To: Design office
Subject: Six-rotor crop-spraying drone

We make field sprayers and sell them from a catalogue to farms and spraying contractors. Customers with wet, steep or small fields can't get a tractor in, and ask us for a six-rotor drone that sprays 30 L in one flight. We expect to build 300 a year.

It has to lift 30 kg of liquid and hover for 7.5 minutes with the tank full, drawing no more than 9.2 kW. A full tank should be sprayed out in 9 minutes or less, with the spray driven down into the crop. Ready to fly but with an empty tank, it may weigh 40 kg at most, because two people lift it off the trailer.

Our customers already own the battery: a 14-cell lithium pack, 51.8 V and 28 Ah, 8.5 kg, 230 x 164 x 97 mm. Its handle and plug seat add up to 16 mm on top. The drone must take one such pack. Changing it and filling the tank happen at the edge of the field, with gloves on and without tools.

For transport it must pack down by hand, again without tools, to stand on a floor of 1.4 x 1.4 m. Nothing should have to come off.

It works in its own spray mist, in dust and sun, and is hosed down every evening. It lands on rough ground, sometimes with a full tank and often on one side first.

We are a machine shop: we saw, turn and mill aluminium. We can't work carbon fibre, and we can look after half a dozen moulds at most.

## Design

## What 63 kg in the air asks for

I budget 33 kg with the battery, so take-off is at 63 kg, or 618 N: 103 N from each rotor in hover. At the top speed of 4,400 rpm, against 2,800 in hover, a rotor gives 103 x (4,400/2,800)² = 254 N. I size the structure for 275 N.

The other load case is a landing on one side. Two legs then carry 618 N, 309 N each.

## Rotor size against the 9.2 kW

Six rotors of 880 mm sweep 3.65 m². The ideal hover power is 618 x √(618/(2 x 1.225 x 3.65)) = 5.1 kW. With 66 % for the blades and 84 % for motor and controller, that makes 9.2 kW. Rotors of 700 mm would need 880/700 times as much, about 11.6 kW, so they are out. Larger ones lengthen every arm. I put the shafts 1,000 mm from the centre and so 1,000 mm apart, which leaves 120 mm between tips.

Each shaft needs 1.29 kW, or 4.4 N m at 2,800 rpm. A bought stator and magnet set gives 6.5 N m continuously and 12 N m for 3 s, so it drives the propeller directly, without a gearbox to seal. The shaft runs in two sealed 6001 bearings. Thrust passes from a clip on the shaft through the bearings' outer rings to a lip in the motor base.

## Arms that fold sideways

The drone spans 2.88 m over its tips, so the arms must fold. Folding them down is the obvious way. But the nozzles hang 287 mm under the arms, and would swing some 600 mm below the joint, less than 20 mm off the ground; on the side arms they would run into the skids. So the arms fold sideways by 115°, about upright pins 478 mm from the centre. The blades fold back along the arms first.

The joint carries 275 N x 0.522 m = 144 N m. The 6 mm pin alone, 28 mm long, would see over 5 kN at each end, and any wear would let the rotor droop. A knurled sleeve takes the load instead. It screws onto the inner half with M56 x 1.5 and draws the outer half's barrel against it with a cone. Its thinnest loaded ring, 56 to 64 mm, sees 144,000/10,650 = 14 MPa. Just under six turns free it, and it slides back. An O-ring brakes it against unscrewing.

The arms are 7075 tube, 40 x 1.5 mm. At the root clamp's outer face, 275 N x 0.844 m gives 232 N m and 138 MPa, and the tube bends 23 mm at the rotor. A 30 mm tube of the same wall would bend 57 mm. Each root clamp has two rings, bolted between two 2.5 mm plates 45 mm apart, so the plates take the moment as push and pull in their own plane.

## A tank with the battery in its back

The pack could sit on top of the frame. There it would cover the hatch to the motor plugs and displace the flight controller. I sink it into a well in the tank's top instead. The tank hangs from lugs on the legs, not from the plate, which leaves 153 mm between the tank's body and the frame. The pack lifts over the tank's rear lip and slides out at the tail, after two hook-and-loop straps and one plug. A moulded chimney drains the well.

Such a shape, with eyes through it for the bolts, calls for rotational moulding: polyethylene, 3.5 mm thick. The mould has no threads, so the filler ring, outlet and threaded bosses are spin-welded on. Tank, battery and liquid weigh about 43 kg; at peak thrust the four M6 bolts carry some 280 N each on average.

The legs are 20 x 1.5 mm 7075 tube. In a one-sided landing, 309 N acts 230 mm outside the mouth of the leg's socket: at most 71 N m, or 190 MPa. Foam sleeves on the skid ends touch the ground first.

At the plates, and with the 70 kg that the drone may yet reach, the moment is 343 N x 248 mm = 85 N m. The 2.5 mm bottom plate alone would bend: two strips of it as wide as the socket's flange, 52 mm, would see some 790 MPa, and 7075 yields at about 500. So an aluminium block stands between the plates above each socket, and two M5 bolts clamp top plate, block, bottom plate and socket together, at about 3 kN each. The plates then take the moment as 1.8 kN of push and pull in their own plane.

## Spray into the downwash

One nozzle hangs under each rotor, so the downwash carries the spray into the crop. A boom would need its own folding. A bought diaphragm pump gives 4 L/min at 4 bar. The flow meter sits on the pump's suction hose, nearly 190 mm above the ground; on a pipe from the outlet it would hang at 60 mm and meet stubble. Hoses run down to a tee on the cross brace, up two legs and out under the arms. Each nozzle has an anti-drip valve, and a hollow-cone tip that may face any way.

## What to mould and what to cut

At 300 a year, machining suits nearly everything: plates routed, tubes sawn, joints and motor parts turned and milled. Moulds go where shape or number demands them: the tank, a vacuum-formed ASA canopy, two hands of blade, the lamp lens and the drop rod's root. That makes six, the half dozen allowed. The motor mount, 1,800 a year with one section along its length, is worth an extrusion die.

The blades are glass-filled PPS, which keeps its stiffness when wet. A 12 mm root would sink and void if moulded solid, so grooves split it into loops and ribs.

## Leads through the joint

At the tallied weight, with leads and hoses added, hover takes 201 A in all, about 33 A an arm. All six motors at their rating take 280 A, within the plug's 300 A. Six peaks of 116 A would exceed the 600 A that it bears for 10 s, so the flight controller allows 500 A for 5 s.

Each arm's leads run in a braided loom through the hinge's 24 mm bore. Folding draws 2 x 18.5 x sin 57.5° = 31 mm of it; a loose coil in the inner tube holds 40 mm. The speed controller sits under its motor in a milled box. Its heat goes through a silicone pad, which is also the box's gasket.

## Building and mending it

The distribution board, the folding arms and the legs' blocks go onto the bottom plate, and the top plate closes the frame. Then the legs are bolted on, from above through both plates and the blocks. The tank slides in from the tail and is bolted from below. Each drive is built and closed on the bench. Its plug is drawn through the arm to the hatch, and the drive slides on and is clamped. So a damaged drive comes off without opening the frame's clamps. Propellers go on after the motors have been run from a bench supply, and the battery last.

## Against the brief

The larger rotors, the catch on the joint's sleeve, the outlet's guard and the straps for the folded arms, all asked for below, are not yet in the model that follows, and hold up its release.

- **30 L:** the tank should hold about 35 L to the brim; to be tested by filling.
- **Hover of 7.5 minutes at 9.2 kW:** this uses 1,150 of the pack's 1,450 Wh. To be tested, and the power probably missed: a tally of the pieces comes to 36.8 kg instead of 33, and leaves out the leads and hoses, some 1.4 kg by their lengths. At 38.2 kg hover would take about 10.4 kW. In 7.5 minutes that takes 1,300 of the pack's 1,450 Wh, too thin a margin on a guessed power to show that the pack lasts. Rotors of 1,050 mm, on arms some 110 mm longer, should bring it to 10.4 x 880/1,050 = 8.7 kW, or 9.0 kW with 1.5 kg more for the changes to come. The 66 % and 84 % are guesses, and hover would take 5.8 of the motor's 6.5 N m, so one such drive must be measured on a stand before the arms and their folding are worked out again.
- **Tank out in 9 minutes:** 30/4 = 7.5 minutes at the pump's rating; to be tested with the hoses on. How well the downwash drives the spray into the crop isn't shown either, and needs a trial over one.
- **40 kg at most:** 36.8 kg on the tally, 38.2 kg with the leads and hoses, and 39.7 kg with the changes to come, whose 1.5 kg is a guess. That leaves only 0.3 kg; to be weighed.
- **1.4 x 1.4 m folded, no tools:** met as drawn. The motors reach 625 mm from the centre, so it stands in a circle of 1.25 m. The longer arms make that about 1.37 m, if 50 of their 110 mm go inside the joint; to be checked once they are drawn.
- **Pack and filling without tools:** met. The well, 188 x 282 mm, takes the pack of 164 x 230; clearing the lip needs 120 of the 155 mm between pack and frame; and straps, plug and filler cap undo by hand. With gloves on, to be tried, since the frame's edge overhangs part of the filler.
- **Spray, dust, sun and washing:** to be tested. The outdoor plastics need grades stabilised against sun, which have yet to be named.
- **Rough landings:** missed, since the outlet hangs 75 mm above the ground, and the start of its hose 79 mm, and both need a guard. The well's drain and the outlet's own hose crowd the tank's underside there, so how to hold the guard, without passing its knocks to the tank's wall, has to be worked out. With the blocks above their sockets, the legs bear the static load of a one-sided landing: at 70 kg their tubes see 210 of some 500 MPa. What the impact adds, also when one skid's end lands first, has to be worked out before release, then tested.

Some weak spots can't stay. Hand tightening doesn't preload the joint even against the 54 N m of hover, so its play must be measured, and a catch must stop the sleeve from unscrewing in flight. Without one the joint isn't fit to fly. How it holds a sleeve that may come tight at any angle, and opens with gloves on, has to be worked out. Folded arms stay by pin friction alone, about 3 N m, and nothing on the drone ties the folded blades, so six loose hook-and-loop straps must come with it. Each ties a folded arm, together with its blades, to the inner tube of the arm beside it. The straps come off before flight, clear of the rotors. Blade flutter is estimated from 5,200 rpm, not far above the 4,400 rpm limit. The longer blades pull the same 254 N at 4,400 x (880/1,050)² = 3,100 rpm, which must become the limit to spare the arms. They must be spun behind a shield until they flutter, and the limit lowered further if it isn't well below that, at some cost in thrust. There is no wired stop button: the radio disarms the motors, and the battery plug isolates them. The plug lies inside the ring of rotors, so the flight controller is set to disarm them by itself after each landing as well.

design.py (build123d, millimetres) builds the pieces and their assembly, and ends with product, the parts list, where each made piece names the folder of its shop programs. Its other words: bodies: what moves as one, the first standing still; joins: how the copies of a body hold; joints: a tree, each at 0 in the pose drawn; stops: copies that meet at the end of a range; couples: gears, screws, belts and cables; cables: drawn only; order: each copy with the way it comes from, and how far; show: about six seconds of the product at work; carries: the load of its use; yearly: how many are made in a year; spec: the ratings, loads, sizes and flows of such a product; drives: what moves each axis; tools: tool points with their payload; balances: it walks, flies, swims or balances. Part 1 of 4:

FILE: design.py
"""Six-rotor 30 L crop sprayer with folding arms. The tail faces -y."""

import math
from functools import cache

from build123d import *


def sin(angle):
    return math.sin(math.radians(angle))


def cos(angle):
    return math.cos(math.radians(angle))


def tan(angle):
    return math.tan(math.radians(angle))


def polar(radius, angle):
    return radius * cos(angle), radius * sin(angle)


def corners(x, y):
    return [(x, y), (-x, y), (-x, -y), (x, -y)]


# Threads and clearance holes, ISO 261 and ISO 273
PITCH = {3: 0.5, 4: 0.7, 5: 0.8, 6: 1.0}
CLEAR = {3: 3.4, 4: 4.5, 5: 5.5, 6: 6.6}
LEAD_IN = 0.5
GLUE_PLAY = 0.1
SLIT, SAW_D = 1.5, 40  # every clamp's slit but the motor mount's, and the saw that cuts it

# Layout
ARMS = range(6)
ARM_STEP = 60
ARM_Z = 617
ROTOR_R = 1000
FOLD_R = 478
FOLD_ANGLE = 115  # as far as an arm goes before it lies against the next
PROP_ANGLES = (62, -60, -120, -65, 80, 97)
KNOB_ANGLES = (-155, -155, 150, 180, 55, -75)  # each nozzle's knob against its arm

# Centre frame
PLATE_T = 2.5
PLATE_APOTHEM, PLATE_CORNER = 162, 8
FRAME_H = 45
FLOOR_Z = ARM_Z - FRAME_H / 2
DECK_Z = ARM_Z + FRAME_H / 2 + PLATE_T
HATCH_APOTHEM, HATCH_GAP = 72, 0.5
HATCH_SLOTS = ((0, 46, 44, 12), (0, -56, 30, 10))  # x, y, length, width
BETWEEN_ARMS = [ARM_STEP * k + 30 for k in ARMS]
HATCH_POSTS = [polar(74, a) for a in BETWEEN_ARMS]
CANOPY_POSTS = [polar(110, a) for a in BETWEEN_ARMS]
POST_D, POST_THREAD = 7, 8
CLAMP_RADII = (90, 150)
CLAMP_W, CLAMP_T, CLAMP_BOLT_Y = 60, 12, 25
CLAMP_R, CLAMP_SPAN = sum(CLAMP_RADII) / 2, CLAMP_RADII[1] - CLAMP_RADII[0]
CLAMP_WINDOW, CLAMP_CORNER = (-20.5, 26), 6.5  # from web to web
LEAD_HOLE, LEAD_HOLE_D = (0, -122), 30
SERVICE_HOLE, SERVICE_HOLE_D = (26, -146), 14
PDB_APOTHEM, PDB_T, PDB_CORNER, PDB_LIFT = 58, 2, 6, 12
PDB_SCREWS = [polar(57, a) for a in (30, 150, 210, 330)]
PDB_SIGNAL, PDB_LEADS, PDB_OUTLET, PDB_THROTTLE_Y = (46, 15.5), (9.5, -24), (14, 13), 30  # where the leads end
LEAD_PIN_D, PIN_D, SOCKET_PINS = 6.2, 4.2, (43, 5.2)  # holes for 6 AWG, and for 10 AWG and EC5 pins
PDB_TOP = FLOOR_Z + PDB_LIFT + PDB_T
SOCKET_R, SOCKET_SIZE, PLUG_L, PLUG_NOSE = 41, (17, 21, 10), 14, 7  # EC5, lying

# Canopy
CANOPY_WALL = 2.2
CANOPY_RIM_Z, CANOPY_APOTHEM, CANOPY_DRAFT = 597, 168, 3
CANOPY_EAVE_Z, CANOPY_SLOPE, CANOPY_ROUND = 679, 13, 6
CANOPY_TOP_Z = DECK_Z + FRAME_H + CANOPY_WALL
DOME_R, DOME_TOP_R, DOME_H, DOME_CROWN = 98, 80, 18, 5
NOTCH_W, NOTCH_TOP_Z = 72, 652
STATUS_Z = 633
SEAL_T, TAPE_T = 1, 1  # under the canopy's screws and the status lamp

# Arms and folding joints
TUBE_D, TUBE_WALL = 40, 1.5
TUBE_BORE, TUBE_SEAT = 40.2, 40.3  # in the slit clamps and in the glued sockets, for drawn tube within 0.15
TUBE_START_R = 80
TUBE_STOP = 14  # from the joint's face to each tube's end
INNER_L, OUTER_L, HALF_D = 83, 91, 46
BARREL_D, BARREL_L, HINGE_BORE, HINGE_MOUTH, HINGE_FUNNEL = 54, 15, 24, 1.2, 2
LOCK_D, LOCK_PITCH, LOCK_FROM, LOCK_TO, LOCK_COLLAR = 56, 1.5, 14, 24, 30  # M56 x 1.5 on the inner half
LOCK_RING_D, LOCK_CORD, LOCK_SQUEEZE, LOCK_GROOVE_W = 53, 2, 0.3, 3  # O-ring 53 x 2, which brakes the sleeve
SLEEVE_D, SLEEVE_MOUTH, SLEEVE_END, SLEEVE_NOSE, SLEEVE_NOSE_D, SLEEVE_TRAVEL = 64, 28, 20, 24, 56, 51
SKIRT_PLAY, NOSE_PLAY, SKIRT_FROM, SLEEVE_RELIEF, TAKE_UP = 0.08, 0.4, 9, 3, 1.5
PIVOT_Y, PIVOT_D, PIVOT_L = 18.5, 6, 28
KNUCKLE_R, TONGUE_W, FORK_W = 6, 15, 15.2
RELIEF_Y, POCKET_Y, RELIEF_DEPTH, RELIEF_CORNER = 15, 9, 10.6, 3
CROSS_PIN_D, CROSS_PIN_L, CROSS_PINS = 6, 45, (-44, 52)
ARM_LEADS = {"plus": (2.6, -1, 5), "minus": (-2.6, -1, 5), "signal": (0, 3.2, 2.5)}  # y, z and diameter in the loom
LOOM_D, LOOM_DROP = 11.5, 9.5  # braided sleeve, and how far under the axis it passes the cross pins
COIL_FROM, COIL_R, COIL_PITCH, COIL_TURNS = 170, 11, 108, 2  # the loom's slack in the inner tube: 40 mm, for the 31 that folding draws
RUBBER_OVER = 0.8  # every rubber plug's oversize
TIE_R, TIE_W, HOSE_DROP = 740, 4.8, 25
JOINT_TIE_X, JOINT_DROP = OUTER_L - 4, HOSE_DROP + (HALF_D - TUBE_D) / 2  # round the outer half's end, where it stops the sleeve

# Motor mount, measured from the motor's axis on the arm's axis
MOUNT_L, MOUNT_D, MOUNT_W, MOUNT_TOP, MOUNT_FLANGE = 100, 46, 50, 23, 5
MOUNT_LUG_W, MOUNT_FOOT_W, MOUNT_FOOT_Z, MOUNT_FOOT_T, MOUNT_LUG_END = 16, 35, -38, 4.5, 32
MOUNT_SLIT, MOUNT_SCREWS, MOUNT_SCREW_Z = 2, (-42, -12, 18), -28.5
MOUNT_RIB_W, MOUNT_RIB_T, MOUNT_RIB_Z = 34, 2.5, -19
MOUNT_SET_SCREWS = (-11, 42)  # they key the tube and the lens
MOUNT_SIGHT_X, MOUNT_SIGHT_D = 8, 3  # the tube shows in these holes when it is far enough in
BOX_SCREWS, ACCESS_D = corners(25, 21), 6.5
TUBE_END, TUBE_SLOT, MOUNT_STOP_D, MOUNT_STOP_L = 31.5, 16, 38, 2  # the tube ends on a shoulder
WAY_X, WAY_D = 18, 20  # cable way up into the controller

# Speed controller
BOX_FROM, BOX_TO, BOX_H, BOX_WALL, BOX_ROOF, BOX_CORNER = -90, 50, 20, 3, 3, 2
HUMP_TO, HUMP_W, HUMP_H, HUMP_WALL = -57, 32, 13, 2
DIMPLES, DIMPLE_D, DIMPLE_DEPTH = ((-79, 9.5), (-71, 4)), 2.5, 0.8  # in the hump's sides: x, and the height over the roof
BOX_BOSS_R, BOX_LEDGE_R, BOX_FILLET, HUMP_FILLET, SHAFT_ROOM = 4.5, 6.5, 3.5, 5.5, 1
LID_T, LID_SCREWS = 3, [(-85, 21), (-85, -21)]
PHASE_X, PHASE_PITCH, PHASE_D, PHASE_SLOT = -31, 7, 5, (24, 8)  # 10 AWG
JOINT_ROOM = 1.5  # sunk in the heat plate under the phase leads' solder
ESC_T, ESC_PLAY = 2, 0.5
PAD_T, PAD_FITTED, SEAL_W = 1, 0.8, 2  # the pad is squeezed by a fifth, under the board and in the wall's rebate
ESC_PADS = {"plus": (WAY_X, 4.2), "minus": (WAY_X, -4.2), "signal": (WAY_X - 6.5, 0), "lamp": (WAY_X + 6.5, 0)}
LAMP_LEAD_D = 2
MOTOR_Z = MOUNT_TOP + LID_T + BOX_H

# Motor, measured from the underside of its base
MOTOR_D, BASE_FOOT_D, BASE_CONE_H, BASE_H = 110, 80, 9, 11
VENTS, VENT_W, VENT_FROM, VENT_TO = 20, 7, (41, 0), polar(49, 6)
BASE_SCREWS = [polar(19.5, 45 + 90 * k) for k in range(4)]
STATOR_BORE, STATOR_D, STATOR_Z, STATOR_H, SLOTS, POLES = 46, 96, 15, 16, 36, 40
BEARING_BORE, BEARING_D, BEARING_W = 12, 28, 8  # 6001
BEARING_Z, LIP_D, HUB_TOP = (3, 23), 24, 34
RING_D, RING_BORE, RING_Z, RING_TOP, MAGNET_T = 108, 103, 12, 34, 3
CAP_TOP, CAP_ROOF, CAP_BORE, CAP_SPIGOT, CAP_BOSS_D, CAP_BOSS_Z, CAP_NOSE_D = 44, 2.5, 100, 2.5, 42, 35, 16
WINDOWS, WINDOW_Z, WINDOW_H, WINDOW_CUTTER, WINDOW_DEPTH = 12, 36, 5, 20, 6.5
PILOT_D, PILOT_H, SHAFT_PRESS = 14, 4, 0.03
JOURNAL_D, SEAT_D = BEARING_BORE + 0.004, BEARING_D - 0.02  # j5 and N7
CLIP_GROOVE_D, CLIP_GROOVE_W = 11.5, 1.1  # DIN 471 for 12
HUB_SCREWS = [polar(15.5, 45 + 90 * k) for k in range(4)]  # four M4 on a 31 circle

# Propeller
BLADE_PIVOT, ROOT_R, ROOT_T, ROOT_DRAFT, BLADE_SWING = 37, 16, 12, 2, 90
HUB_D, HUB_DISC_H, HUB_BAR_H, HUB_FLOOR, HUB_POST_X, HUB_WELL, HUB_WELL_R = 58, 9, 11.5, 5, 15.5, 32, 3.5
WASHER_D, WASHER_BORE, WASHER_T, BUSH_D, BUSH_SEAT, EYE_PLAY = 26, 10.5, 1, 10, 2.5, 0.2
SPRING_D, SPRING_BORE, SPRING_T, SPRING_FREE, SPRING_FITTED = 20, 10.2, 0.5, 1.15, 0.8  # DIN 2093 C 20, about 220 N
STRAP_T, STRAP_WAIST, STRAP_Z = 3, 14, HUB_BAR_H + ROOT_T + 2 * WASHER_T
HUB_H = STRAP_Z - 0.5
BLADE_Z = HUB_BAR_H + WASHER_T + ROOT_T / 2
# From the pivot: station, leading edge, chord, height of the leading edge, twist, thickness, and how far back the section stays full
BLADE_ROWS = ((3, 15.2, 30.4, 0, 0, 11, 0.95), (16, 16, 32, 0, 0, 11, 0.95), (26, 16.5, 36, 2, 6, 10.2, 0.9), (48, 18, 48, 7.7, 18, 7.4, 0.8),
              (78, 21, 67, 11.5, 21, 4.6, 0.7), (113, 23, 78, 12, 19.5, 4.6, 0.6), (163, 23, 74, 10, 16, 4.5, 0.4), (233, 22, 62, 8, 13, 4.4, 0.15),
              (303, 21, 51, 7.5, 11, 3.6, 0.15), (355, 20, 43, 7.5, 10, 2.6, 0.15), (372, 17, 38, 7, 10, 2.3, 0.15), (388, 4, 23, 4.5, 10, 1.9, 0.2),
              (403, -10, 7, 2, 10, 1.4, 0.3))
BLADE_CAMBER, CAMBER_FROM = 0.13, 78  # the shank is symmetric; from this station on, the back is the fuller side
TRAILING_EDGE = 0.9
# The root is too thick to mould solid. A groove under each friction washer parts the eye into two loops, which run on as the ribs and rims
# of the shank, between three grooves in its underside: station, and their six edges across the blade
EYE_WALL, EYE_WEB, SHANK_ROOF, GROOVE_CORNER, GROOVE_DRAFT = 3.9, 3, 4.2, 1.2, 1
GROOVE_ROWS = ((11, 12.4, 8.7, 5.5, -5.5, -8.7, -12.4), (26, 13, 8.7, 5.5, -5.8, -9, -15), (48, 14.4, 6.8, 3.6, -8.2, -11.4, -21.5),
               (72, 15.5, 3.8, 0.6, -11.2, -14.4, -26))

# Lamp at each arm's end
LENS_D, LENS_SHOULDER, LENS_H, LENS_WALL, LENS_SPIGOT, LENS_PLAY = 44, 8, 15, 2, 14.4, 0.2
LOBE_W, LOBE_DROP, LOBE_H, LENS_FLUTES = 26, 39, 10, 8
LAMP_D, LAMP_T = 39, 1.6

# Drop rod and nozzle
ROOT_TOP_D, ROOT_CUP_H, ROOT_SLEEVE_D, ROOT_H, ROOT_WALL, ROOT_SCREW_Y = 41, 17, 22, 62, 2.5, 14.5
ROD_D, ROD_WALL, ROD_L = 14, 3, 163
ROD_TOP_Z = MOUNT_FOOT_Z - ROOT_CUP_H
ROD_HOSE_AT, ROD_HOSE_D, ROD_HOSE_RUN, ROD_SCREW_UP = 66, 7, 12, 13
NOZZLE_L, NOZZLE_CAP_L = 41, 24
REDUCER_AT, REDUCER_SLOPE = (-45, -88), 45

# Landing gear
LEG_D, LEG_WALL = 20, 1.5
LEG_BORE = 20.15  # in every fitting, for drawn tube within 0.1
LEG_TOP, LEG_LEAN, LEG_TURN = (124, 64, FLOOR_Z - PLATE_T), 23.5, 14
SKID_Z, SKID_L, FOAM_D, FOAM_BORE, FOAM_L = 22, 590, 44, 18, 148
BRACE_Z, LUG_Z = 109, 341
BOSS_D, EAR_W, EAR_R, EAR_SCREW_R, EAR_FILLET = 26, 12, 20, 16.5, 5.2
SOCKET_L, SOCKET_FLANGE, SOCKET_FLANGE_H, SOCKET_SCREW_Y = 44, (52, 28), 11, 19.5
BLOCK_BORE = 20  # lightens the block above each socket
TEE_L, TEE_SHOULDER, TEE_SEAT = 44, 20, 20
FOOT_CORNER, SKID_BOLT_HOLE = 9, 4.1  # the skid tee's closed ring stands 8 clear of the ground, so that the foam takes a landing
LUG_H, LUG_REACH, LUG_TAB_T = 16, 33, 8
LEG_WAY = Vector(sin(LEG_LEAN) * cos(LEG_TURN), sin(LEG_LEAN) * sin(LEG_TURN), -cos(LEG_LEAN))
SKID_SKEW = math.degrees(math.asin(LEG_WAY.Y))
BRACE_SKEW = math.degrees(math.asin(LEG_WAY.X))


def on_leg(z):
    """The far right strut's axis at height z."""
    return Vector(LEG_TOP) + LEG_WAY * ((LEG_TOP[2] - z) / cos(LEG_LEAN))


STRUT_L = (Vector(LEG_TOP) - on_leg(SKID_Z)).length - SOCKET_FLANGE_H - TEE_SEAT
BRACE_L = 2 * (on_leg(BRACE_Z).X - TEE_SEAT)
SOCKET_SCREWS = [(sx * (LEG_TOP[0] - s * SOCKET_SCREW_Y * sin(LEG_TURN)), sy * (LEG_TOP[1] + s * SOCKET_SCREW_Y * cos(LEG_TURN)))
                 for sx, sy in corners(1, 1) for s in (1, -1)]
LUG_SCREWS = corners(on_leg(LUG_Z).X - LUG_REACH * cos(LEG_TURN), on_leg(LUG_Z).Y - LUG_REACH * sin(LEG_TURN))

# Tank: a core of flat facets, and a skin that lies TANK_ROUND further out.
# Each facet is its compass direction, its slope and a point on it; the left side mirrors the right.
TANK_WALL, TANK_ROUND, TANK_FILLET, MELT_FILLET = 3.5, 7, 3, 1.5
TANK_TOP, TANK_WAIST, TANK_SUMP, TANK_SIDE = 439, 306, 124, 180
TANK_TAIL, TANK_NOSE = -276, 252
INSERT_D, INSERT_FLANGE_D, INSERT_FLANGE = 12, 18, 3
LEDGE_TOP, LEDGE_X, LEDGE_Y, RECESS_Z, WELL_Z = LUG_Z, 210, 120, 408, 312
LEDGE_SEAT, NOTCH_Y, EYE_D, EYE_DRAFT = 297, 106, 11, 1  # a moulded eye through the ledge for each lug's bolt, and a flat seat under it
FLANK_X, FLANK_Y, FLANK_Z, FLANK_TOP, FLANK_SLOPE, TANK_DRAFT = 263, 56, 222, 319, 23, 3
BELLY_SLOPE, SHOULDER_SLOPE, SHOULDER = -51, 33, (167, 0, 399)
TAIL_CORNER, NOSE_CORNER = (120, TANK_TAIL, TANK_WAIST), (106, TANK_NOSE, TANK_WAIST)


def ends(y):
    return [(90 * side, slope, (0, side * y, TANK_WAIST)) for side in (1, -1) for slope in (TANK_DRAFT, -TANK_DRAFT)]


TANK_BODY = ((0, 90, (0, 0, TANK_TOP - TANK_ROUND)), (0, -90, (0, 0, TANK_SUMP + TANK_ROUND)), (0, SHOULDER_SLOPE, SHOULDER),
             (0, 8, (TANK_SIDE, 0, TANK_WAIST)), (0, -10, (TANK_SIDE, 0, TANK_WAIST)), (0, -42, (164, 0, 230)), (0, -76, (96, 0, 150)),
             (-90, 12, TAIL_CORNER), (-90, BELLY_SLOPE, TAIL_CORNER),
             (-50, 2, TAIL_CORNER), (-50, -42, TAIL_CORNER), (-45, 30, (135, -264, 365)),
             (90, 6, NOSE_CORNER), (90, -20, NOSE_CORNER), (90, -55, (0, 110, 158)), (90, -76, (0, 0, TANK_SUMP + TANK_ROUND)),
             (45, 3, NOSE_CORNER), (45, -30, NOSE_CORNER))
TANK_LEDGE = ((0, 90, (0, 0, LEDGE_TOP - TANK_ROUND)), (0, TANK_DRAFT, (LEDGE_X, 0, TANK_WAIST)), (0, -48, (LEDGE_X, 0, TANK_WAIST)),
              (0, -90, (0, 0, 240)), *ends(LEDGE_Y))
TANK_NOTCH = ((0, 90, (0, 0, LEDGE_SEAT + TANK_ROUND)), *((90 * side, TANK_DRAFT, (0, side * NOTCH_Y, TANK_WAIST)) for side in (1, -1)))
TANK_FLANK = ((0, 90, (0, 0, FLANK_TOP)), (0, FLANK_SLOPE, (FLANK_X, 0, FLANK_Z)), (0, -87, (FLANK_X, 0, FLANK_Z)), *ends(FLANK_Y))
TANK_RECESS = ((0, -90, (0, 0, RECESS_Z - TANK_ROUND)), (0, -12, (126, 0, RECESS_Z)), (90, -12, (0, 102, RECESS_Z)))
TANK_LIP = ((0, 90, (0, 0, TANK_TOP - TANK_ROUND)), (0, -90, (0, 0, 380)), (0, 20, (94, 0, RECESS_Z)), (-90, 12, TAIL_CORNER), (90, 5, (0, -232, RECESS_Z)))
TANK_WELL = ((0, -90, (0, 0, WELL_Z - TANK_ROUND)), (0, -TANK_DRAFT, (101, 0, WELL_Z)),
             (90, -TANK_DRAFT, (0, 83, WELL_Z)), (-90, -TANK_DRAFT, (0, -213, WELL_Z)))


def on_facet(point, turn, slope, down):
    """The tank's skin over a facet, so far down its slope from a point; z points outward."""
    normal = Vector(cos(slope) * cos(turn), cos(slope) * sin(turn), sin(slope))
    fall = Vector(sin(slope) * cos(turn), sin(slope) * sin(turn), -cos(slope))
    return Plane(Vector(point) + normal * TANK_ROUND + fall * down, x_dir=fall.cross(normal), z_dir=normal)


NECK_Y, NECK_D, NECK_TOP, NECK_HOLE = 172, 124, 481, 84
OUTLET_Y, OUTLET_D, OUTLET_DROP = -36, 16, 40
DRAIN_Y, DRAIN_D, DRAIN_DRAFT = 36, 24, 4  # a moulded chimney empties the battery's well and props its floor
KNOB_PLANES = [on_facet((side * SHOULDER[0], 120, SHOULDER[2]), 90 - 90 * side, SHOULDER_SLOPE, -24) for side in (1, -1)]
FILLER_D, FILLER_PITCH, FILLER_H, FILLER_BORE, FILLER_SPIGOT = 110, 3, 13, 76, 6  # M110 x 3
LID_D, LID_ROOF, LID_SKIRT, LID_RELIEF, VENT_D = 124, 3, 14, 4.5, 6
GASKET_BORE, GASKET_T, GASKET_SQUEEZE = 94, 3, 0.9  # closed-cell EPDM foam, about 150 N
PUMP_PLANE = on_facet((0, TANK_TAIL, TANK_WAIST), -90, BELLY_SLOPE, 118)
PUMP_SCREWS = [(x, y) for x in (38, -38) for y in (0, 53)]
PUMP_AXIS, PUMP_BARB = 35, (45, -42, 50)
HOSE_D, HOSE_BORE, BARB_FROM, BARB_D, BARB_STEP, HOSE_END_L = 10, 7, 30, 8.2, 4, 32  # both of the pump's ports take 10 x 7 hose
TRAY_Y, TRAY_SIZE, TRAY_SCREWS = -65, (178, 268), corners(70, 124)
BATTERY_SIZE, STRAP_Y, STRAP_W = (164, 230, 97), 45, 25
HANDLE_WELL, HANDLE_BAR = (120, 60, 28), (20, 10)  # the room for a hand in the pack's top, and the bar over it
CUSHION_X, CUSHION_SIZE = 69, (20, 220, 2)
TRAY_Z = WELL_Z + INSERT_FLANGE
BATTERY_Z = TRAY_Z + PLATE_T + CUSHION_SIZE[2]
PLUG_Y, PLUG_SIZE, PLUG_SEAT = -150, (44, 18, 50), 16
PLUG_PIN_X, PLUG_PIN_D = 10, 12
INSERT_PLANES = ([Plane((x, y + TRAY_Y, WELL_Z)) for x, y in TRAY_SCREWS]
                 + [PUMP_PLANE.shift_origin(PUMP_PLANE.from_local_coords(at)) for at in PUMP_SCREWS] + KNOB_PLANES)

# Antenna on the left arm
MAST_R, MAST_D, MAST_TOP, COLLAR_T, COLLAR_BOSS, ANTENNA_D = 405, 6, 110, 12, 36, 68


# Features and outlines that several pieces share

def along(at, way):
    return Plane(at, z_dir=way)


def peg(at, way, d, length, mode=Mode.ADD):
    add(Solid.make_cylinder(d / 2, length, along(at, way)), mode=mode)


def hole(at, way, d, depth):
    peg(at, way, d, depth, Mode.SUBTRACT)


def block(x, y, z, mode=Mode.ADD):
    add(Solid.make_box(x[1] - x[0], y[1] - y[0], z[1] - z[0], Plane((x[0], y[0], z[0]))), mode=mode)


def lead_in(at, way, d):
    """Chamfers the mouth of a bore that runs that way."""
    add(Solid.make_cone(d / 2 + LEAD_IN, d / 2, LEAD_IN, along(at, way)), mode=Mode.SUBTRACT)


def blind_thread(at, way, m, depth):
    """A tapped hole with three pitches of its pilot hole and the drill's point below it."""
    pilot, deep = m - PITCH[m], depth + 3 * PITCH[m]
    hole(at, way, m, depth)
    hole(at, way, pilot, deep)
    add(Solid.make_cone(pilot / 2, 0, pilot / 2 / tan(70), along(Vector(at) + Vector(way) * deep, way)), mode=Mode.SUBTRACT)


def half_section(points, axis="Z"):
    """The face to revolve, from (radius, place along the axis)."""
    return Face(Wire.make_polygon([(r, 0, h) if axis == "Z" else (h, r, 0) for r, h in points]))


def ring_section(bore, d, start, end):
    return [(bore / 2, start), (d / 2, start), (d / 2, end), (bore / 2, end)]


def rounded_polygon(apothem, sides, corner):
    with BuildSketch() as outline:
        RegularPolygon(apothem, sides, major_radius=False, rotation=180 / sides)
        fillet(outline.vertices(), corner)
    return outline.sketch


def sharp_corners(sketch, outside):
    """An outline's outside corners, or its inside ones."""
    face, edges, found = sketch.faces()[0], sketch.edges(), []
    tips = [(edge @ 0, edge % 0) for edge in edges] + [(edge @ 1, -(edge % 1)) for edge in edges]
    for corner in sketch.vertices():
        between = sum((way for at, way in tips if (at - Vector(corner)).length < 1e-4), Vector())
        if between.length > 0.02 and face.is_inside(Vector(corner) + between.normalized() * 0.05) == outside:
            found.append(corner)
    return found


def creases(solid):
    """The edges where two faces meet at an angle."""
    normals = {}
    for face in solid.faces():
        for edge in face.edges():
            normals.setdefault(edge, []).append(face.normal_at(edge @ 0.5))
    return [edge for edge, pair in normals.items() if len(pair) == 2 and pair[0].get_angle(pair[1]) > 3]


def faceted(facets):
    """The convex body behind these facets and their mirror images."""
    body = Solid.make_box(800, 800, 800, Plane((-400, -400, 0)))
    for turn, slope, (x, y, z) in facets:
        normal = Vector(cos(slope) * cos(turn), cos(slope) * sin(turn), sin(slope))
        for side in (1, -1) if abs(normal.X) > 1e-6 else (1,):
            body = body.split(along((side * x, y, z), (side * normal.X, normal.Y, normal.Z)), Keep.BOTTOM)
    return body


# Tank

@cache
def tank_core():
    with BuildPart() as core:
        add(faceted(TANK_LEDGE))
        add(faceted(TANK_NOTCH), mode=Mode.SUBTRACT)
        for facets in (TANK_BODY, TANK_FLANK):
            add(faceted(facets))
        add(faceted(TANK_RECESS), mode=Mode.SUBTRACT)
        add(faceted(TANK_LIP))
        add(faceted(TANK_WELL), mode=Mode.SUBTRACT)
        with BuildSketch(Plane((0, NECK_Y, TANK_TOP - TANK_ROUND))):
            Circle(NECK_D / 2 - TANK_ROUND)
        extrude(amount=NECK_TOP - TANK_TOP, taper=1.5)
    return core.part.solid()


def core_pins(at, d, draft, low, high):
    """The pins of both mould halves, which meet at the waist of a passage through the tank."""
    waist = at[2]
    section = [(0, low), (d / 2 + (waist - low) * tan(draft), low), (d / 2, waist), (d / 2 + (high - waist) * tan(draft), high), (0, high)]
    return Pos(*at[:2]) * Solid.revolve(half_section(section), 360, Axis.Z)


@cache
def tank_form(wall=0.0):
    """The tank as a solid, or the room inside its wall."""
    skin = tank_core().offset_3d([], TANK_ROUND - wall, kind=Kind.ARC)
    eyes = [core_pins((x, y, TANK_WAIST), EYE_D + 2 * wall, EYE_DRAFT, LEDGE_SEAT - 1, LEDGE_TOP + 1) for x, y in LUG_SCREWS]
    drain = core_pins((0, DRAIN_Y, FLANK_Z), DRAIN_D + 2 * wall, DRAIN_DRAFT, TANK_SUMP, WELL_Z + 1)
    with BuildPart() as form:
        add(skin.fillet(TANK_FILLET + wall, creases(skin)))
        add([*eyes, drain], mode=Mode.SUBTRACT, clean=False)
        if wall:
            fillet([edge for edge in creases(form.part) if abs(edge.center().Z - FLANK_Z) > 1], MELT_FILLET)
    return form.part.solid()


def make_tank():
    openings = [(Plane((0, NECK_Y, NECK_TOP)), NECK_HOLE), (along((0, OUTLET_Y, TANK_SUMP), (0, 0, -1)), OUTLET_D),
                *((seat, INSERT_D) for seat in INSERT_PLANES)]
    with BuildPart() as tank:
        add(tank_form())
        add([tank_form(TANK_WALL), *(Solid.make_cylinder(d / 2, TANK_WALL + 3, seat.offset(-TANK_WALL - 2)) for seat, d in openings)],
            mode=Mode.SUBTRACT, clean=False)
    return tank.part


STRAINER_D, STRAINER_T = 82, 2
FILLER_OUTSIDE = [(FILLER_D / 2 - 2, FILLER_H), (FILLER_D / 2, FILLER_H - 2), (FILLER_D / 2, 0), (NECK_HOLE / 2, 0),
                  (NECK_HOLE / 2, 1 - FILLER_SPIGOT), (NECK_HOLE / 2 - 1, -FILLER_SPIGOT)]
FILLER_INSIDE = [(STRAINER_D / 2, FILLER_H), (STRAINER_D / 2, FILLER_H - STRAINER_T), (FILLER_BORE / 2, FILLER_H - STRAINER_T), (FILLER_BORE / 2, -FILLER_SPIGOT)]
LID_OUTSIDE = [(LID_D / 2 - 2, LID_ROOF), (LID_D / 2, LID_ROOF - 2), (LID_D / 2, -LID_SKIRT)]
LID_INSIDE = [(FILLER_D / 2 + 1, -LID_SKIRT), (FILLER_D / 2, 1 - LID_SKIRT), (FILLER_D / 2, 0)]


def make_filler_ring():
    """Spin-welded on the neck; the mould has no thread."""
    with BuildPart() as ring:
        revolve(half_section(FILLER_OUTSIDE + FILLER_INSIDE[::-1]))
    return ring.part


def make_filler_gasket():
    with BuildPart() as gasket:
        revolve(half_section(ring_section(GASKET_BORE, FILLER_D + RUBBER_OVER, 0, GASKET_T)))
    return gasket.part


def make_filler_cap():
    """The origin is the face that presses the gasket."""
    with BuildPart() as cap:
        revolve(half_section(LID_OUTSIDE + LID_INSIDE + [(VENT_D / 2, 0), (VENT_D / 2, LID_ROOF)]))
    return cap.part


def tray_slots():
    """x, y, length, width and angle of each drain and strap slot."""
    drains = [(side * 36, 22 * k, 50, 7, side * 25) for side in (1, -1) for k in range(-4, 5)]
    straps = [(x, y, STRAP_W + 7, 5, 90) for x, y in corners(BATTERY_SIZE[0] / 2 + 0.5, STRAP_Y)]
    return drains + straps


def make_battery_tray():
    with BuildPart() as tray:
        with BuildSketch():
            RectangleRounded(*TRAY_SIZE, 10)
            for x, y, length, width, angle in tray_slots():
                with Locations((x, y)):
                    SlotOverall(length, width, rotation=angle, mode=Mode.SUBTRACT)
            with Locations(*TRAY_SCREWS):
                Circle(CLEAR[5] / 2, mode=Mode.SUBTRACT)
        extrude(amount=PLATE_T)
    return tray.part


# Centre frame

def clamp_bolts():
    return [(r * cos(a) - y * sin(a), r * sin(a) + y * cos(a))
            for a in range(0, 360, ARM_STEP) for r in CLAMP_RADII for y in (CLAMP_BOLT_Y, -CLAMP_BOLT_Y)]


def plate_outline():
    return rounded_polygon(PLATE_APOTHEM, 12, PLATE_CORNER)


def make_bottom_plate():
    with BuildPart() as plate:
        extrude(plate_outline(), PLATE_T)
        with Locations(*clamp_bolts()):
            Hole(CLEAR[4] / 2)
        with Locations(*HATCH_POSTS, *PDB_SCREWS):
            Hole(CLEAR[3] / 2)
        with Locations(*SOCKET_SCREWS):
            Hole(CLEAR[5] / 2)
        with Locations(LEAD_HOLE):
            Hole(LEAD_HOLE_D / 2)
        with Locations(SERVICE_HOLE):
            Hole(SERVICE_HOLE_D / 2)
    return plate.part


def make_top_plate():
    with BuildPart() as plate:
        extrude(plate_outline(), PLATE_T)
        extrude(rounded_polygon(HATCH_APOTHEM, 6, PLATE_CORNER), PLATE_T, mode=Mode.SUBTRACT)
        with Locations(*clamp_bolts()):
            Hole(CLEAR[4] / 2)
        with Locations(*CANOPY_POSTS):
            Hole(CLEAR[3] / 2)
        with Locations(*SOCKET_SCREWS):
            Hole(CLEAR[5] / 2)
    return plate.part


def make_access_plate():
    with BuildPart() as plate:
        extrude(rounded_polygon(HATCH_APOTHEM - HATCH_GAP, 6, PLATE_CORNER), PLATE_T)
        with BuildSketch():
            for x, y, length, width in HATCH_SLOTS:
                with Locations((x, y)):
                    SlotOverall(length, width)
        extrude(amount=PLATE_T, mode=Mode.SUBTRACT)
        with Locations(*HATCH_POSTS):
            Hole(CLEAR[3] / 2)
    return plate.part


def make_post():
    with BuildPart() as post:
        peg((0, 0, 0), (0, 0, 1), POST_D, FRAME_H)
        blind_thread((0, 0, 0), (0, 0, 1), 3, POST_THREAD)
        blind_thread((0, 0, FRAME_H), (0, 0, -1), 3, POST_THREAD)
    return post.part


CLAMP_L, CLAMP_BOLTS = CLAMP_SPAN + CLAMP_T, corners(CLAMP_SPAN / 2, CLAMP_BOLT_Y)


def clamp_window():
    with BuildSketch() as window:
        with Locations((0, sum(CLAMP_WINDOW) / 2)):
            RectangleRounded(CLAMP_SPAN - CLAMP_T, CLAMP_WINDOW[1] - CLAMP_WINDOW[0], CLAMP_CORNER)
    return window.sketch


def make_root_clamp():
    """Two rings about the tube's axis, whose webs pass the arm's moment to the plates. The frame's bolts on the +y side draw the slit shut."""
    with BuildPart() as clamp:
        Box(CLAMP_L, CLAMP_W, FRAME_H)
        extrude(clamp_window(), FRAME_H, both=True, mode=Mode.SUBTRACT)
        hole((-CLAMP_L, 0, 0), (1, 0, 0), TUBE_BORE, 2 * CLAMP_L)
        lead_in((CLAMP_L / 2, 0, 0), (-1, 0, 0), TUBE_BORE)
        block((-CLAMP_L, CLAMP_L), (0, CLAMP_W), (-SLIT / 2, SLIT / 2), Mode.SUBTRACT)
        with Locations(*CLAMP_BOLTS):
            Hole(CLEAR[4] / 2)
        hole((0, 0, 0), (0, -1, 0), 3, CLAMP_W)
    return clamp.part


def make_distribution_board():
    with BuildPart() as board:
        extrude(rounded_polygon(PDB_APOTHEM, 6, PDB_CORNER), PDB_T)
        with Locations(*PDB_SCREWS):
            Hole(1.6)
        with Locations(PDB_LEADS, (-PDB_LEADS[0], PDB_LEADS[1])):
            Hole(LEAD_PIN_D / 2)
        with PolarLocations(SOCKET_PINS[0], len(ARMS)):
            with Locations((0, SOCKET_PINS[1]), (0, -SOCKET_PINS[1])):
                Hole(PIN_D / 2)
    return board.part


@cache
def canopy_form(wall=0.0):
    """The canopy as a solid that runs on below its rim, or the room inside its wall. The origin is on the rim."""
    eave, top = CANOPY_EAVE_Z - CANOPY_RIM_Z - CANOPY_ROUND, CANOPY_TOP_Z - CANOPY_RIM_Z
    apothem = CANOPY_APOTHEM - CANOPY_ROUND
    with BuildPart() as core:
        block((-200, 200), (-200, 200), (-20, top - CANOPY_ROUND))
        for turn in range(0, 360, 30):
            for slope, r, z in ((CANOPY_DRAFT, apothem, 0), (90 - CANOPY_SLOPE, apothem - eave * tan(CANOPY_DRAFT), eave)):
                split(bisect_by=along((*polar(r, turn), z), (*polar(cos(slope), turn), sin(slope))), keep=Keep.BOTTOM)
    with BuildPart() as form:
        add(core.part.solid().offset_3d([], CANOPY_ROUND - wall, kind=Kind.ARC))
        with BuildSketch(Plane.XZ) as dome:
            with BuildLine():
                flank = Polyline((0, top + DOME_H + DOME_CROWN - wall), (0, top - 5), (DOME_R + 5 - wall * math.sqrt(2), top - 5),
                                 (DOME_TOP_R - wall * 0.5, top + DOME_H - wall))
                TangentArc(flank @ 0, flank @ 1, tangent=(1, 0))
            make_face()
            fillet(dome.vertices().sort_by(Axis.X)[-2], 14 - wall)
        revolve(axis=Axis.Z)
    return form.part


def make_canopy():
    with BuildPart() as canopy:
        add(canopy_form())
        add(canopy_form(CANOPY_WALL), mode=Mode.SUBTRACT)
        split(bisect_by=Plane.XY)
        with PolarLocations(CANOPY_APOTHEM, 6):
            Box(20, NOTCH_W, 2 * (NOTCH_TOP_Z - CANOPY_RIM_Z), mode=Mode.SUBTRACT)
        with Locations(*CANOPY_POSTS):
            Hole(CLEAR[3] / 2)
    return canopy.part


# Arms

INNER_TUBE_L = FOLD_R - TUBE_STOP - TUBE_START_R
OUTER_TUBE_R = FOLD_R + TUBE_STOP
OUTER_TUBE_L = ROTOR_R + TUBE_END - OUTER_TUBE_R
INNER_PIN_X, OUTER_PIN_X = FOLD_R + CROSS_PINS[0] - TUBE_START_R, CROSS_PINS[1] - TUBE_STOP
TUBE_MOTOR_X = ROTOR_R - OUTER_TUBE_R
CROSS_PIN_HOLE, SET_SCREW_HOLE = CROSS_PIN_D + GLUE_PLAY, 3.2


def tube(d, wall, length, axis="X", lead=LEAD_IN):
    """Both ends are chamfered outside, unless lead is 0."""
    r = d / 2
    outside = [(r - lead, 0), (r, lead), (r, length - lead), (r - lead, length)] if lead else [(r, 0), (r, length)]
    revolve(half_section([(r - wall, 0), *outside, (r - wall, length)], axis), Axis.X if axis == "X" else Axis.Z)


def make_inner_tube():
    with BuildPart() as part:
        tube(TUBE_D, TUBE_WALL, INNER_TUBE_L)
        hole((INNER_PIN_X, -TUBE_D, 0), (0, 1, 0), CROSS_PIN_HOLE, 2 * TUBE_D)
        hole((CLAMP_R - TUBE_START_R, 0, 0), (0, -1, 0), SET_SCREW_HOLE, TUBE_D)
    return part.part


TUBE_SLOT_X = TUBE_MOTOR_X + WAY_X - (WAY_D - TUBE_SLOT) / 2


def make_outer_tube():
    """The slot is open to the end, so that the drive slides on with its leads in place."""
    with BuildPart() as part:
        tube(TUBE_D, TUBE_WALL, OUTER_TUBE_L)
        hole((OUTER_PIN_X, -TUBE_D, 0), (0, 1, 0), CROSS_PIN_HOLE, 2 * TUBE_D)
        hole((TUBE_MOTOR_X + MOUNT_SET_SCREWS[0], -TUBE_D, 0), (0, 1, 0), SET_SCREW_HOLE, 2 * TUBE_D)
        with BuildSketch():
            SlotCenterPoint((OUTER_TUBE_L, 0), (TUBE_SLOT_X, 0), TUBE_SLOT)
        extrude(amount=TUBE_D, mode=Mode.SUBTRACT)
    return part.part


def hinge_outside(inner):
    """(radius, distance from the joint's face), from the tube's end to the knuckle's tip."""
    length, r, barrel, lock = INNER_L if inner else OUTER_L, HALF_D / 2, BARREL_D / 2, LOCK_D / 2
    screw = [(r, LOCK_COLLAR), (lock - LEAD_IN, LOCK_COLLAR), (lock, LOCK_COLLAR - LEAD_IN), (lock, LOCK_FROM + lock - barrel), (barrel, LOCK_FROM)]
    shoulder = [(r, BARREL_L + barrel - r), (barrel, BARREL_L)]
    return [(r - 1, length), (r, length - 1), *(screw if inner else shoulder), (barrel, -KNUCKLE_R)]


def hinge_inside(inner):
    """The way for the loom is chamfered at both ends."""
    length, seat, r = INNER_L if inner else OUTER_L, TUBE_SEAT / 2, HINGE_BORE / 2
    return [(seat + LEAD_IN, length), (seat, length - LEAD_IN), (seat, TUBE_STOP), (r + HINGE_FUNNEL, TUBE_STOP), (r, TUBE_STOP - HINGE_FUNNEL),
            (r, HINGE_MOUTH), (r + HINGE_MOUTH, 0), (r + HINGE_MOUTH, -KNUCKLE_R)]


def knuckle_heights(inner):
    return [(-TONGUE_W / 2, TONGUE_W / 2)] if inner else [(FORK_W / 2, PIVOT_L / 2), (-PIVOT_L / 2, -FORK_W / 2)]


def hinge_relief(inner):
    """Seen along the arm: what is sunk behind the joint's face for the other half to swing in. The rest of the face bears."""
    play = (FORK_W - TONGUE_W) / 2
    with BuildSketch() as relief:
        with Locations((RELIEF_Y + BARREL_D / 2, 0)):
            Rectangle(BARREL_D, SLEEVE_D)
        for low, high in knuckle_heights(not inner):
            with Locations((POCKET_Y + BARREL_D / 2, (low + high) / 2)):
                Rectangle(BARREL_D, high - low + 2 * play)
        for low, high in knuckle_heights(inner):
            with Locations((PIVOT_Y, (low + high) / 2)):
                Rectangle(2 * KNUCKLE_R, high - low, mode=Mode.SUBTRACT)
        fillet(sharp_corners(relief.sketch_local, True), RELIEF_CORNER)
    return relief.sketch


def hinge_half(inner):
    """The origin is the middle of the joint's face; the inner half lies toward -x."""
    way, far = -1 if inner else 1, SLEEVE_D
    blank = half_section([(r, way * x) for r, x in hinge_outside(inner) + hinge_inside(inner)[::-1]], "X")
    with BuildPart() as waste:
        with BuildSketch():
            stop_y = PIVOT_Y + RELIEF_DEPTH / tan(FOLD_ANGLE / 2)
            outline = [(0, -far), (0, stop_y), (RELIEF_DEPTH, stop_y), ((far - PIVOT_Y) * tan(FOLD_ANGLE / 2), far), (-far, far), (-far, -far)]
            Polygon(*[(way * x, y) for x, y in outline][::way], align=None)
        extrude(amount=far, both=True)
        for low, high in knuckle_heights(inner):
            hole((0, PIVOT_Y, low), (0, 0, 1), 2 * KNUCKLE_R, high - low)
    with BuildPart() as half:
        revolve(blank, Axis.X)
        add(waste.part, mode=Mode.SUBTRACT)
        extrude(Plane.YZ * hinge_relief(inner), RELIEF_DEPTH, dir=(way, 0, 0), mode=Mode.SUBTRACT)
        if inner:
            revolve(half_section(ring_section(LOCK_RING_D, far, -LOCK_TO - LOCK_GROOVE_W, -LOCK_TO), "X"), Axis.X, mode=Mode.SUBTRACT)
        hole((0, PIVOT_Y, -far), (0, 0, 1), PIVOT_D, 2 * far)
        hole((CROSS_PINS[not inner], -far, 0), (0, 1, 0), CROSS_PIN_HOLE, 2 * far)
    return half.part


def make_inner_hinge_half():
    return hinge_half(True)


def make_outer_hinge_half():
    return hinge_half(False)


SLEEVE_OUTSIDE = [(SLEEVE_D / 2 - 1, -SLEEVE_MOUTH), (SLEEVE_D / 2, 1 - SLEEVE_MOUTH), (SLEEVE_D / 2, SLEEVE_END - 1), (SLEEVE_D / 2 - 1, SLEEVE_END),
                  (SLEEVE_NOSE_D / 2, SLEEVE_END), (SLEEVE_NOSE_D / 2, SLEEVE_NOSE - 1), (SLEEVE_NOSE_D / 2 - 1, SLEEVE_NOSE)]
MOUTH_R, SKIRT_R, NOSE_R = LOCK_RING_D / 2 + LOCK_CORD - LOCK_SQUEEZE, (BARREL_D + SKIRT_PLAY) / 2, (HALF_D + NOSE_PLAY) / 2
SLEEVE_THREAD = (TAKE_UP - LOCK_TO, -SKIRT_FROM - SLEEVE_RELIEF)
SLEEVE_INSIDE = [(MOUTH_R + LEAD_IN, -SLEEVE_MOUTH), (MOUTH_R, 1 - SLEEVE_MOUTH), (MOUTH_R, SLEEVE_THREAD[0]), (LOCK_D / 2, SLEEVE_THREAD[0]),
                 (LOCK_D / 2, -SKIRT_FROM), (SKIRT_R + 0.15, -SKIRT_FROM), (SKIRT_R, 1 - SKIRT_FROM),
                 *((r, BARREL_L + BARREL_D / 2 - r) for r in (SKIRT_R, NOSE_R)), (NOSE_R, SLEEVE_NOSE)]


def make_lock_sleeve():
    """A knurled union nut: it screws onto the inner half, and its cone behind the outer half's barrel centres it and draws the faces together."""
    with BuildPart() as sleeve:
        revolve(half_section(SLEEVE_OUTSIDE + SLEEVE_INSIDE[::-1], "X"), Axis.X)
    return sleeve.part


# Drive unit

def mount_section():
    """The outside of the extruded profile, across the arm."""
    with BuildSketch() as section:
        Circle(MOUNT_D / 2)
        with Locations((0, MOUNT_TOP - MOUNT_FLANGE / 2)):
            Rectangle(MOUNT_W, MOUNT_FLANGE)
        with Locations((0, MOUNT_FOOT_Z / 2)):
            Rectangle(MOUNT_LUG_W, -MOUNT_FOOT_Z)
        with Locations((0, MOUNT_FOOT_Z + MOUNT_FOOT_T / 2)):
            Rectangle(MOUNT_FOOT_W, MOUNT_FOOT_T)
        with Locations((0, MOUNT_RIB_Z)):
            Rectangle(MOUNT_RIB_W, MOUNT_RIB_T)
        fillet(sharp_corners(section.sketch_local, True) + sharp_corners(section.sketch_local, False), 0.6)
    return section.sketch


MOUNT_SEATS = ((-1, MOUNT_L / 2 + TUBE_END), (1, MOUNT_L / 2 - TUBE_END - MOUNT_STOP_L))  # the end and the depth, for the tube and for the lamp


def make_motor_mount():
    end, side = MOUNT_L / 2, MOUNT_D / 2
    with BuildPart() as mount:
        extrude(Plane.YZ * mount_section(), end, both=True)
        hole((-end, 0, 0), (1, 0, 0), MOUNT_STOP_D, MOUNT_L)
        for way, depth in MOUNT_SEATS:
            hole((way * end, 0, 0), (-way, 0, 0), TUBE_BORE, depth)
            lead_in((way * end, 0, 0), (-way, 0, 0), TUBE_BORE)
        block((-end, end), (-MOUNT_SLIT / 2, MOUNT_SLIT / 2), (MOUNT_FOOT_Z, 0), Mode.SUBTRACT)
        block((MOUNT_LUG_END, end), (-side, side), (MOUNT_FOOT_Z, -side), Mode.SUBTRACT)
        hole((WAY_X, 0, 0), (0, 0, 1), WAY_D, MOUNT_TOP)
        for x in MOUNT_SCREWS:
            hole((x, 0, MOUNT_SCREW_Z), (0, 1, 0), CLEAR[4], side)
            hole((x, 0, MOUNT_SCREW_Z), (0, -1, 0), 4, side)
        for x in MOUNT_SET_SCREWS:
            hole((x, -side, 0), (0, 1, 0), 3, MOUNT_D)
        hole((MOUNT_SIGHT_X, -side, 0), (0, 1, 0), MOUNT_SIGHT_D, MOUNT_D)
        for x, y in BOX_SCREWS:
            hole((x, y, -side), (0, 0, 1), ACCESS_D, side + MOUNT_TOP - MOUNT_FLANGE)
            hole((x, y, 0), (0, 0, 1), CLEAR[3], MOUNT_TOP)
        for y in (ROOT_SCREW_Y, -ROOT_SCREW_Y):
            hole((0, y, MOUNT_FOOT_Z), (0, 0, 1), 3, MOUNT_FOOT_T)
    return mount.part


def box_outline(start=BOX_FROM, end=BOX_TO, width=MOUNT_W, corner=BOX_CORNER):
    with BuildSketch() as outline:
        with Locations(((start + end) / 2, 0)):
            RectangleRounded(end - start, width, corner)
    return outline.sketch


@cache
def box_room(boss=BOX_BOSS_R):
    """The pocket for the board, with a boss of that radius round each screw."""
    with BuildSketch() as room:
        with Locations(((BOX_FROM + BOX_TO) / 2, 0)):
            Rectangle(BOX_TO - BOX_FROM - 2 * BOX_WALL, MOUNT_W - 2 * BOX_WALL)
        for x, y in BOX_SCREWS:
            with Locations((x, y + math.copysign(boss, y))):
                SlotOverall(4 * boss, 2 * boss, rotation=90, mode=Mode.SUBTRACT)
        for x, y in LID_SCREWS:
            with Locations((x - boss, y + math.copysign(boss, y))):
                RectangleRounded(4 * boss, 4 * boss, boss, mode=Mode.SUBTRACT)
        offset(amount=-BOX_FILLET)
        offset(amount=BOX_FILLET)
    return room.sketch


@cache
def round_the_room(distance):
    with BuildSketch() as outline:
        add(box_room())
        offset(amount=distance)
    return outline.sketch


def hump_room():
    return box_outline(BOX_FROM + BOX_WALL, HUMP_TO - HUMP_WALL, HUMP_W - 2 * HUMP_WALL, HUMP_FILLET)


def phase_slot(more=0.0):
    with BuildSketch() as outline:
        with Locations((PHASE_X, 0)):
            SlotOverall(*(size + more for size in PHASE_SLOT), rotation=90)
    return outline.sketch


BOX_SPIGOT_D, BOX_THREAD = BEARING_D - 0.1, 8


def make_controller_housing():
    """The hump takes the tall capacitors; the spigot centres the motor and bears its lower bearing.
    Six ledges press the board on its pad. The wall seals on the pad's rim, and bears on the heat plate outside it."""
    with BuildPart() as housing:
        extrude(box_outline(), BOX_H)
        extrude(box_outline(end=HUMP_TO, width=HUMP_W), BOX_H + HUMP_H)
        peg((0, 0, BOX_H), (0, 0, 1), BOX_SPIGOT_D, BEARING_Z[0])
        extrude(round_the_room(SEAL_W), PAD_FITTED, mode=Mode.SUBTRACT)
        extrude(box_room(), PAD_FITTED + ESC_T, mode=Mode.SUBTRACT)
        extrude(box_room(BOX_LEDGE_R), BOX_H - BOX_ROOF, mode=Mode.SUBTRACT)
        extrude(hump_room(), BOX_H + HUMP_H - HUMP_WALL, mode=Mode.SUBTRACT)
        hole((0, 0, BOX_H - SHAFT_ROOM), (0, 0, 1), LIP_D, HUMP_H)
        extrude(phase_slot(), BOX_H, mode=Mode.SUBTRACT)
        with Locations(*BASE_SCREWS):
            Hole(CLEAR[4] / 2)
        for x, y in BOX_SCREWS + LID_SCREWS:
            blind_thread((x, y, 0), (0, 0, 1), 3, BOX_THREAD)
        for side in (1, -1):
            for x, z in DIMPLES:
                hole((x, side * HUMP_W / 2, BOX_H + z), (0, -side, 0), DIMPLE_D, DIMPLE_DEPTH)
    return housing.part


PHASE_LEADS = [(PHASE_X, side * PHASE_PITCH) for side in (1, 0, -1)]


def make_phase_grommet():
    """One shuts the housing's roof against spray, and one keeps the leads off the edge of the motor's base."""
    with BuildPart() as grommet:
        extrude(phase_slot(RUBBER_OVER), BOX_ROOF)
        with Locations(*PHASE_LEADS):
            Hole(PHASE_D / 2)
    return grommet.part


def make_cable_grip():
    """Shuts the way in the heat plate against spray, and takes the leads' pull off their solder. It goes on them before they are soldered."""
    with BuildPart() as grip:
        peg((WAY_X, 0, 0), (0, 0, 1), WAY_D + RUBBER_OVER, LID_T)
        for name, at in ESC_PADS.items():
            with Locations(at):
                Hole((ARM_LEADS[name][2] if name in ARM_LEADS else LAMP_LEAD_D) / 2)
    return grip.part


def make_heat_plate():
    with BuildPart() as plate:
        extrude(box_outline(), LID_T)
        with Locations(*BOX_SCREWS, *LID_SCREWS):
            Hole(CLEAR[3] / 2)
        with Locations((WAY_X, 0)):
            Hole(WAY_D / 2)
        extrude(Plane.XY.offset(LID_T) * phase_slot(), -JOINT_ROOM, mode=Mode.SUBTRACT)
    return plate.part


def make_controller_board():
    with BuildPart() as board:
        extrude(round_the_room(-ESC_PLAY), ESC_T)
        with Locations(ESC_PADS["plus"], ESC_PADS["minus"], *PHASE_LEADS):
            Hole(PIN_D / 2)
    return board.part

def make_thermal_pad():
    """Its rim is the housing's gasket."""
    with BuildPart() as pad:
        extrude(round_the_room(SEAL_W - 0.2), PAD_T)
        extrude(phase_slot(), PAD_T, mode=Mode.SUBTRACT)
        with Locations((WAY_X, 0)):
            Hole(WAY_D / 2)
    return pad.part


BASE_SHOULDER_D = STATOR_BORE + 6
BASE_TOP_SIDE = [(STATOR_BORE / 2 - 1, HUB_TOP), ((STATOR_BORE - 0.05) / 2, HUB_TOP - 1), ((STATOR_BORE - 0.05) / 2, STATOR_Z),
                 (BASE_SHOULDER_D / 2, STATOR_Z), (BASE_SHOULDER_D / 2, BASE_H), (MOTOR_D / 2, BASE_H), (MOTOR_D / 2, BASE_CONE_H)]
BASE_INSIDE = [(SEAT_D / 2 + LEAD_IN, 0), (SEAT_D / 2, LEAD_IN), (SEAT_D / 2, BEARING_Z[1] + BEARING_W),
               (LIP_D / 2, BEARING_Z[1] + BEARING_W), (LIP_D / 2, HUB_TOP)]
BASE_THREAD = 8


def make_motor_base():
    with BuildPart() as base:
        revolve(half_section(BASE_TOP_SIDE + [(BASE_FOOT_D / 2, 0)] + BASE_INSIDE))
        with BuildSketch():
            with PolarLocations(0, VENTS):
                SlotCenterPoint(((VENT_FROM[0] + VENT_TO[0]) / 2, (VENT_FROM[1] + VENT_TO[1]) / 2), VENT_TO, VENT_W)
            add(phase_slot())
        extrude(amount=BASE_H, mode=Mode.SUBTRACT)
        for x, y in BASE_SCREWS:
            blind_thread((x, y, 0), (0, 0, 1), 4, BASE_THREAD)
    return base.part


SPACER_D, SPACER_L = BEARING_D - 0.2, BEARING_Z[1] - BEARING_Z[0] - BEARING_W


def make_bearing_spacer():
    with BuildPart() as spacer:
        revolve(half_section(ring_section(LIP_D, SPACER_D, 0, SPACER_L)))
    return spacer.part


CAP_FOOT, CAP_NOSE_Z, CAP_SPIGOT_D = RING_TOP - CAP_SPIGOT, BEARING_Z[1] + BEARING_W, RING_BORE - GLUE_PLAY


def make_bell_cap():
    """Closed on top against spray; the windows in its rim pump the cooling air."""
    with BuildPart() as cap:
        revolve(half_section([(BEARING_BORE / 2, CAP_NOSE_Z), (CAP_NOSE_D / 2, CAP_NOSE_Z), (CAP_NOSE_D / 2, CAP_BOSS_Z), (CAP_BOSS_D / 2, CAP_BOSS_Z),
                              (CAP_BOSS_D / 2, CAP_TOP - CAP_ROOF), (CAP_BORE / 2, CAP_TOP - CAP_ROOF), (CAP_BORE / 2, CAP_FOOT),
                              (CAP_SPIGOT_D / 2, CAP_FOOT), (CAP_SPIGOT_D / 2, RING_TOP), (MOTOR_D / 2, RING_TOP), (MOTOR_D / 2, CAP_TOP - LEAD_IN),
                              (MOTOR_D / 2 - LEAD_IN, CAP_TOP), (BEARING_BORE / 2, CAP_TOP)]))
        with BuildSketch(Plane.XY.offset(WINDOW_Z)):
            with PolarLocations(MOTOR_D / 2 - WINDOW_DEPTH + WINDOW_CUTTER / 2, WINDOWS):
                Circle(WINDOW_CUTTER / 2)
        extrude(amount=WINDOW_H, mode=Mode.SUBTRACT)
        with Locations(*HUB_SCREWS):
            Hole(4 / 2)
    return cap.part


SHAFT_GROOVES = (BEARING_Z[0], CAP_TOP)  # their upper flanks: for the circlip, and for the grinding wheel to run out
SHAFT_OUTSIDE = [(JOURNAL_D / 2 - LEAD_IN, 0), (JOURNAL_D / 2, LEAD_IN), (JOURNAL_D / 2, CAP_NOSE_Z + 0.5),
                 ((BEARING_BORE + SHAFT_PRESS) / 2, CAP_NOSE_Z + 1.5), ((BEARING_BORE + SHAFT_PRESS) / 2, CAP_TOP),
                 ((PILOT_D - 0.04) / 2, CAP_TOP), ((PILOT_D - 0.04) / 2, CAP_TOP + PILOT_H - LEAD_IN), (PILOT_D / 2 - LEAD_IN, CAP_TOP + PILOT_H)]


def make_motor_shaft():
    """Its head takes the thrust from the cap and centres the propeller's hub."""
    with BuildPart() as shaft:
        revolve(half_section([(0, 0), *SHAFT_OUTSIDE, (0, CAP_TOP + PILOT_H)]))
        for z in SHAFT_GROOVES:
            revolve(half_section(ring_section(CLIP_GROOVE_D, PILOT_D, z - CLIP_GROOVE_W, z)), mode=Mode.SUBTRACT)
    return shaft.part


# Propeller

HUB_STOP_X, HUB_FILLET = BLADE_PIVOT - ROOT_R - 0.3, 5
HUB_PIVOTS = [(BLADE_PIVOT, 0), (-BLADE_PIVOT, 0)]


def hub_outline():
    with BuildSketch() as outline:
        Circle(HUB_D / 2)
        SlotCenterToCenter(2 * BLADE_PIVOT, 2 * ROOT_R)
        fillet(sharp_corners(outline.sketch_local, False), HUB_FILLET + 1.5)
    return outline.sketch


def make_propeller_hub():
    """The two posts stop the folded blades; the strap floats above them."""
    with BuildPart() as hub:
        extrude(hub_outline(), HUB_DISC_H)
        with BuildSketch():
            SlotCenterToCenter(2 * BLADE_PIVOT, 2 * ROOT_R)
        extrude(amount=HUB_BAR_H)
        block((-HUB_STOP_X, HUB_STOP_X), (-ROOT_R, ROOT_R), (0, HUB_H))
        block((-HUB_POST_X, HUB_POST_X), (-ROOT_R, ROOT_R), (HUB_DISC_H, HUB_H), Mode.SUBTRACT)
        with BuildSketch(Plane.XY.offset(HUB_FLOOR)):
            RectangleRounded(2 * HUB_POST_X, HUB_WELL, HUB_WELL_R)
        extrude(amount=HUB_H, mode=Mode.SUBTRACT)
        Hole(PILOT_D / 2)
        with Locations(*HUB_SCREWS):
            Hole(CLEAR[4] / 2)
        with Locations(*((x, y, HUB_BAR_H) for x, y in HUB_PIVOTS)):
            CounterBoreHole(5 / 2, BUSH_D / 2, BUSH_SEAT)
    return hub.part


def strap_outline():
    with BuildSketch() as outline:
        SlotCenterToCenter(2 * BLADE_PIVOT, 2 * ROOT_R)
        with Locations((0, STRAP_WAIST / 2 + ROOT_R), (0, -STRAP_WAIST / 2 - ROOT_R)):
            RectangleRounded(2 * HUB_POST_X + 8, 2 * ROOT_R, 7, mode=Mode.SUBTRACT)
    return outline.sketch


def make_hub_strap():
    with BuildPart() as strap:
        extrude(strap_outline(), STRAP_T)
        with Locations(*HUB_PIVOTS):
            Hole(BUSH_D / 2)
    return strap.part


BUSH_Z, BUSH_OD, BUSH_BORE, BUSH_FLANGE_D, BUSH_FLANGE_T = HUB_BAR_H - BUSH_SEAT, BUSH_D - 0.05, 5.3, 13, 1.2
BUSH_SHANK = STRAP_Z + STRAP_T + SPRING_FITTED - BUSH_Z
BUSH_L = BUSH_SHANK + BUSH_FLANGE_T
BUSH_OUTSIDE = [(BUSH_OD / 2 - 0.3, 0), (BUSH_OD / 2, 0.3), (BUSH_OD / 2, BUSH_SHANK), (BUSH_FLANGE_D / 2, BUSH_SHANK), (BUSH_FLANGE_D / 2, BUSH_L)]
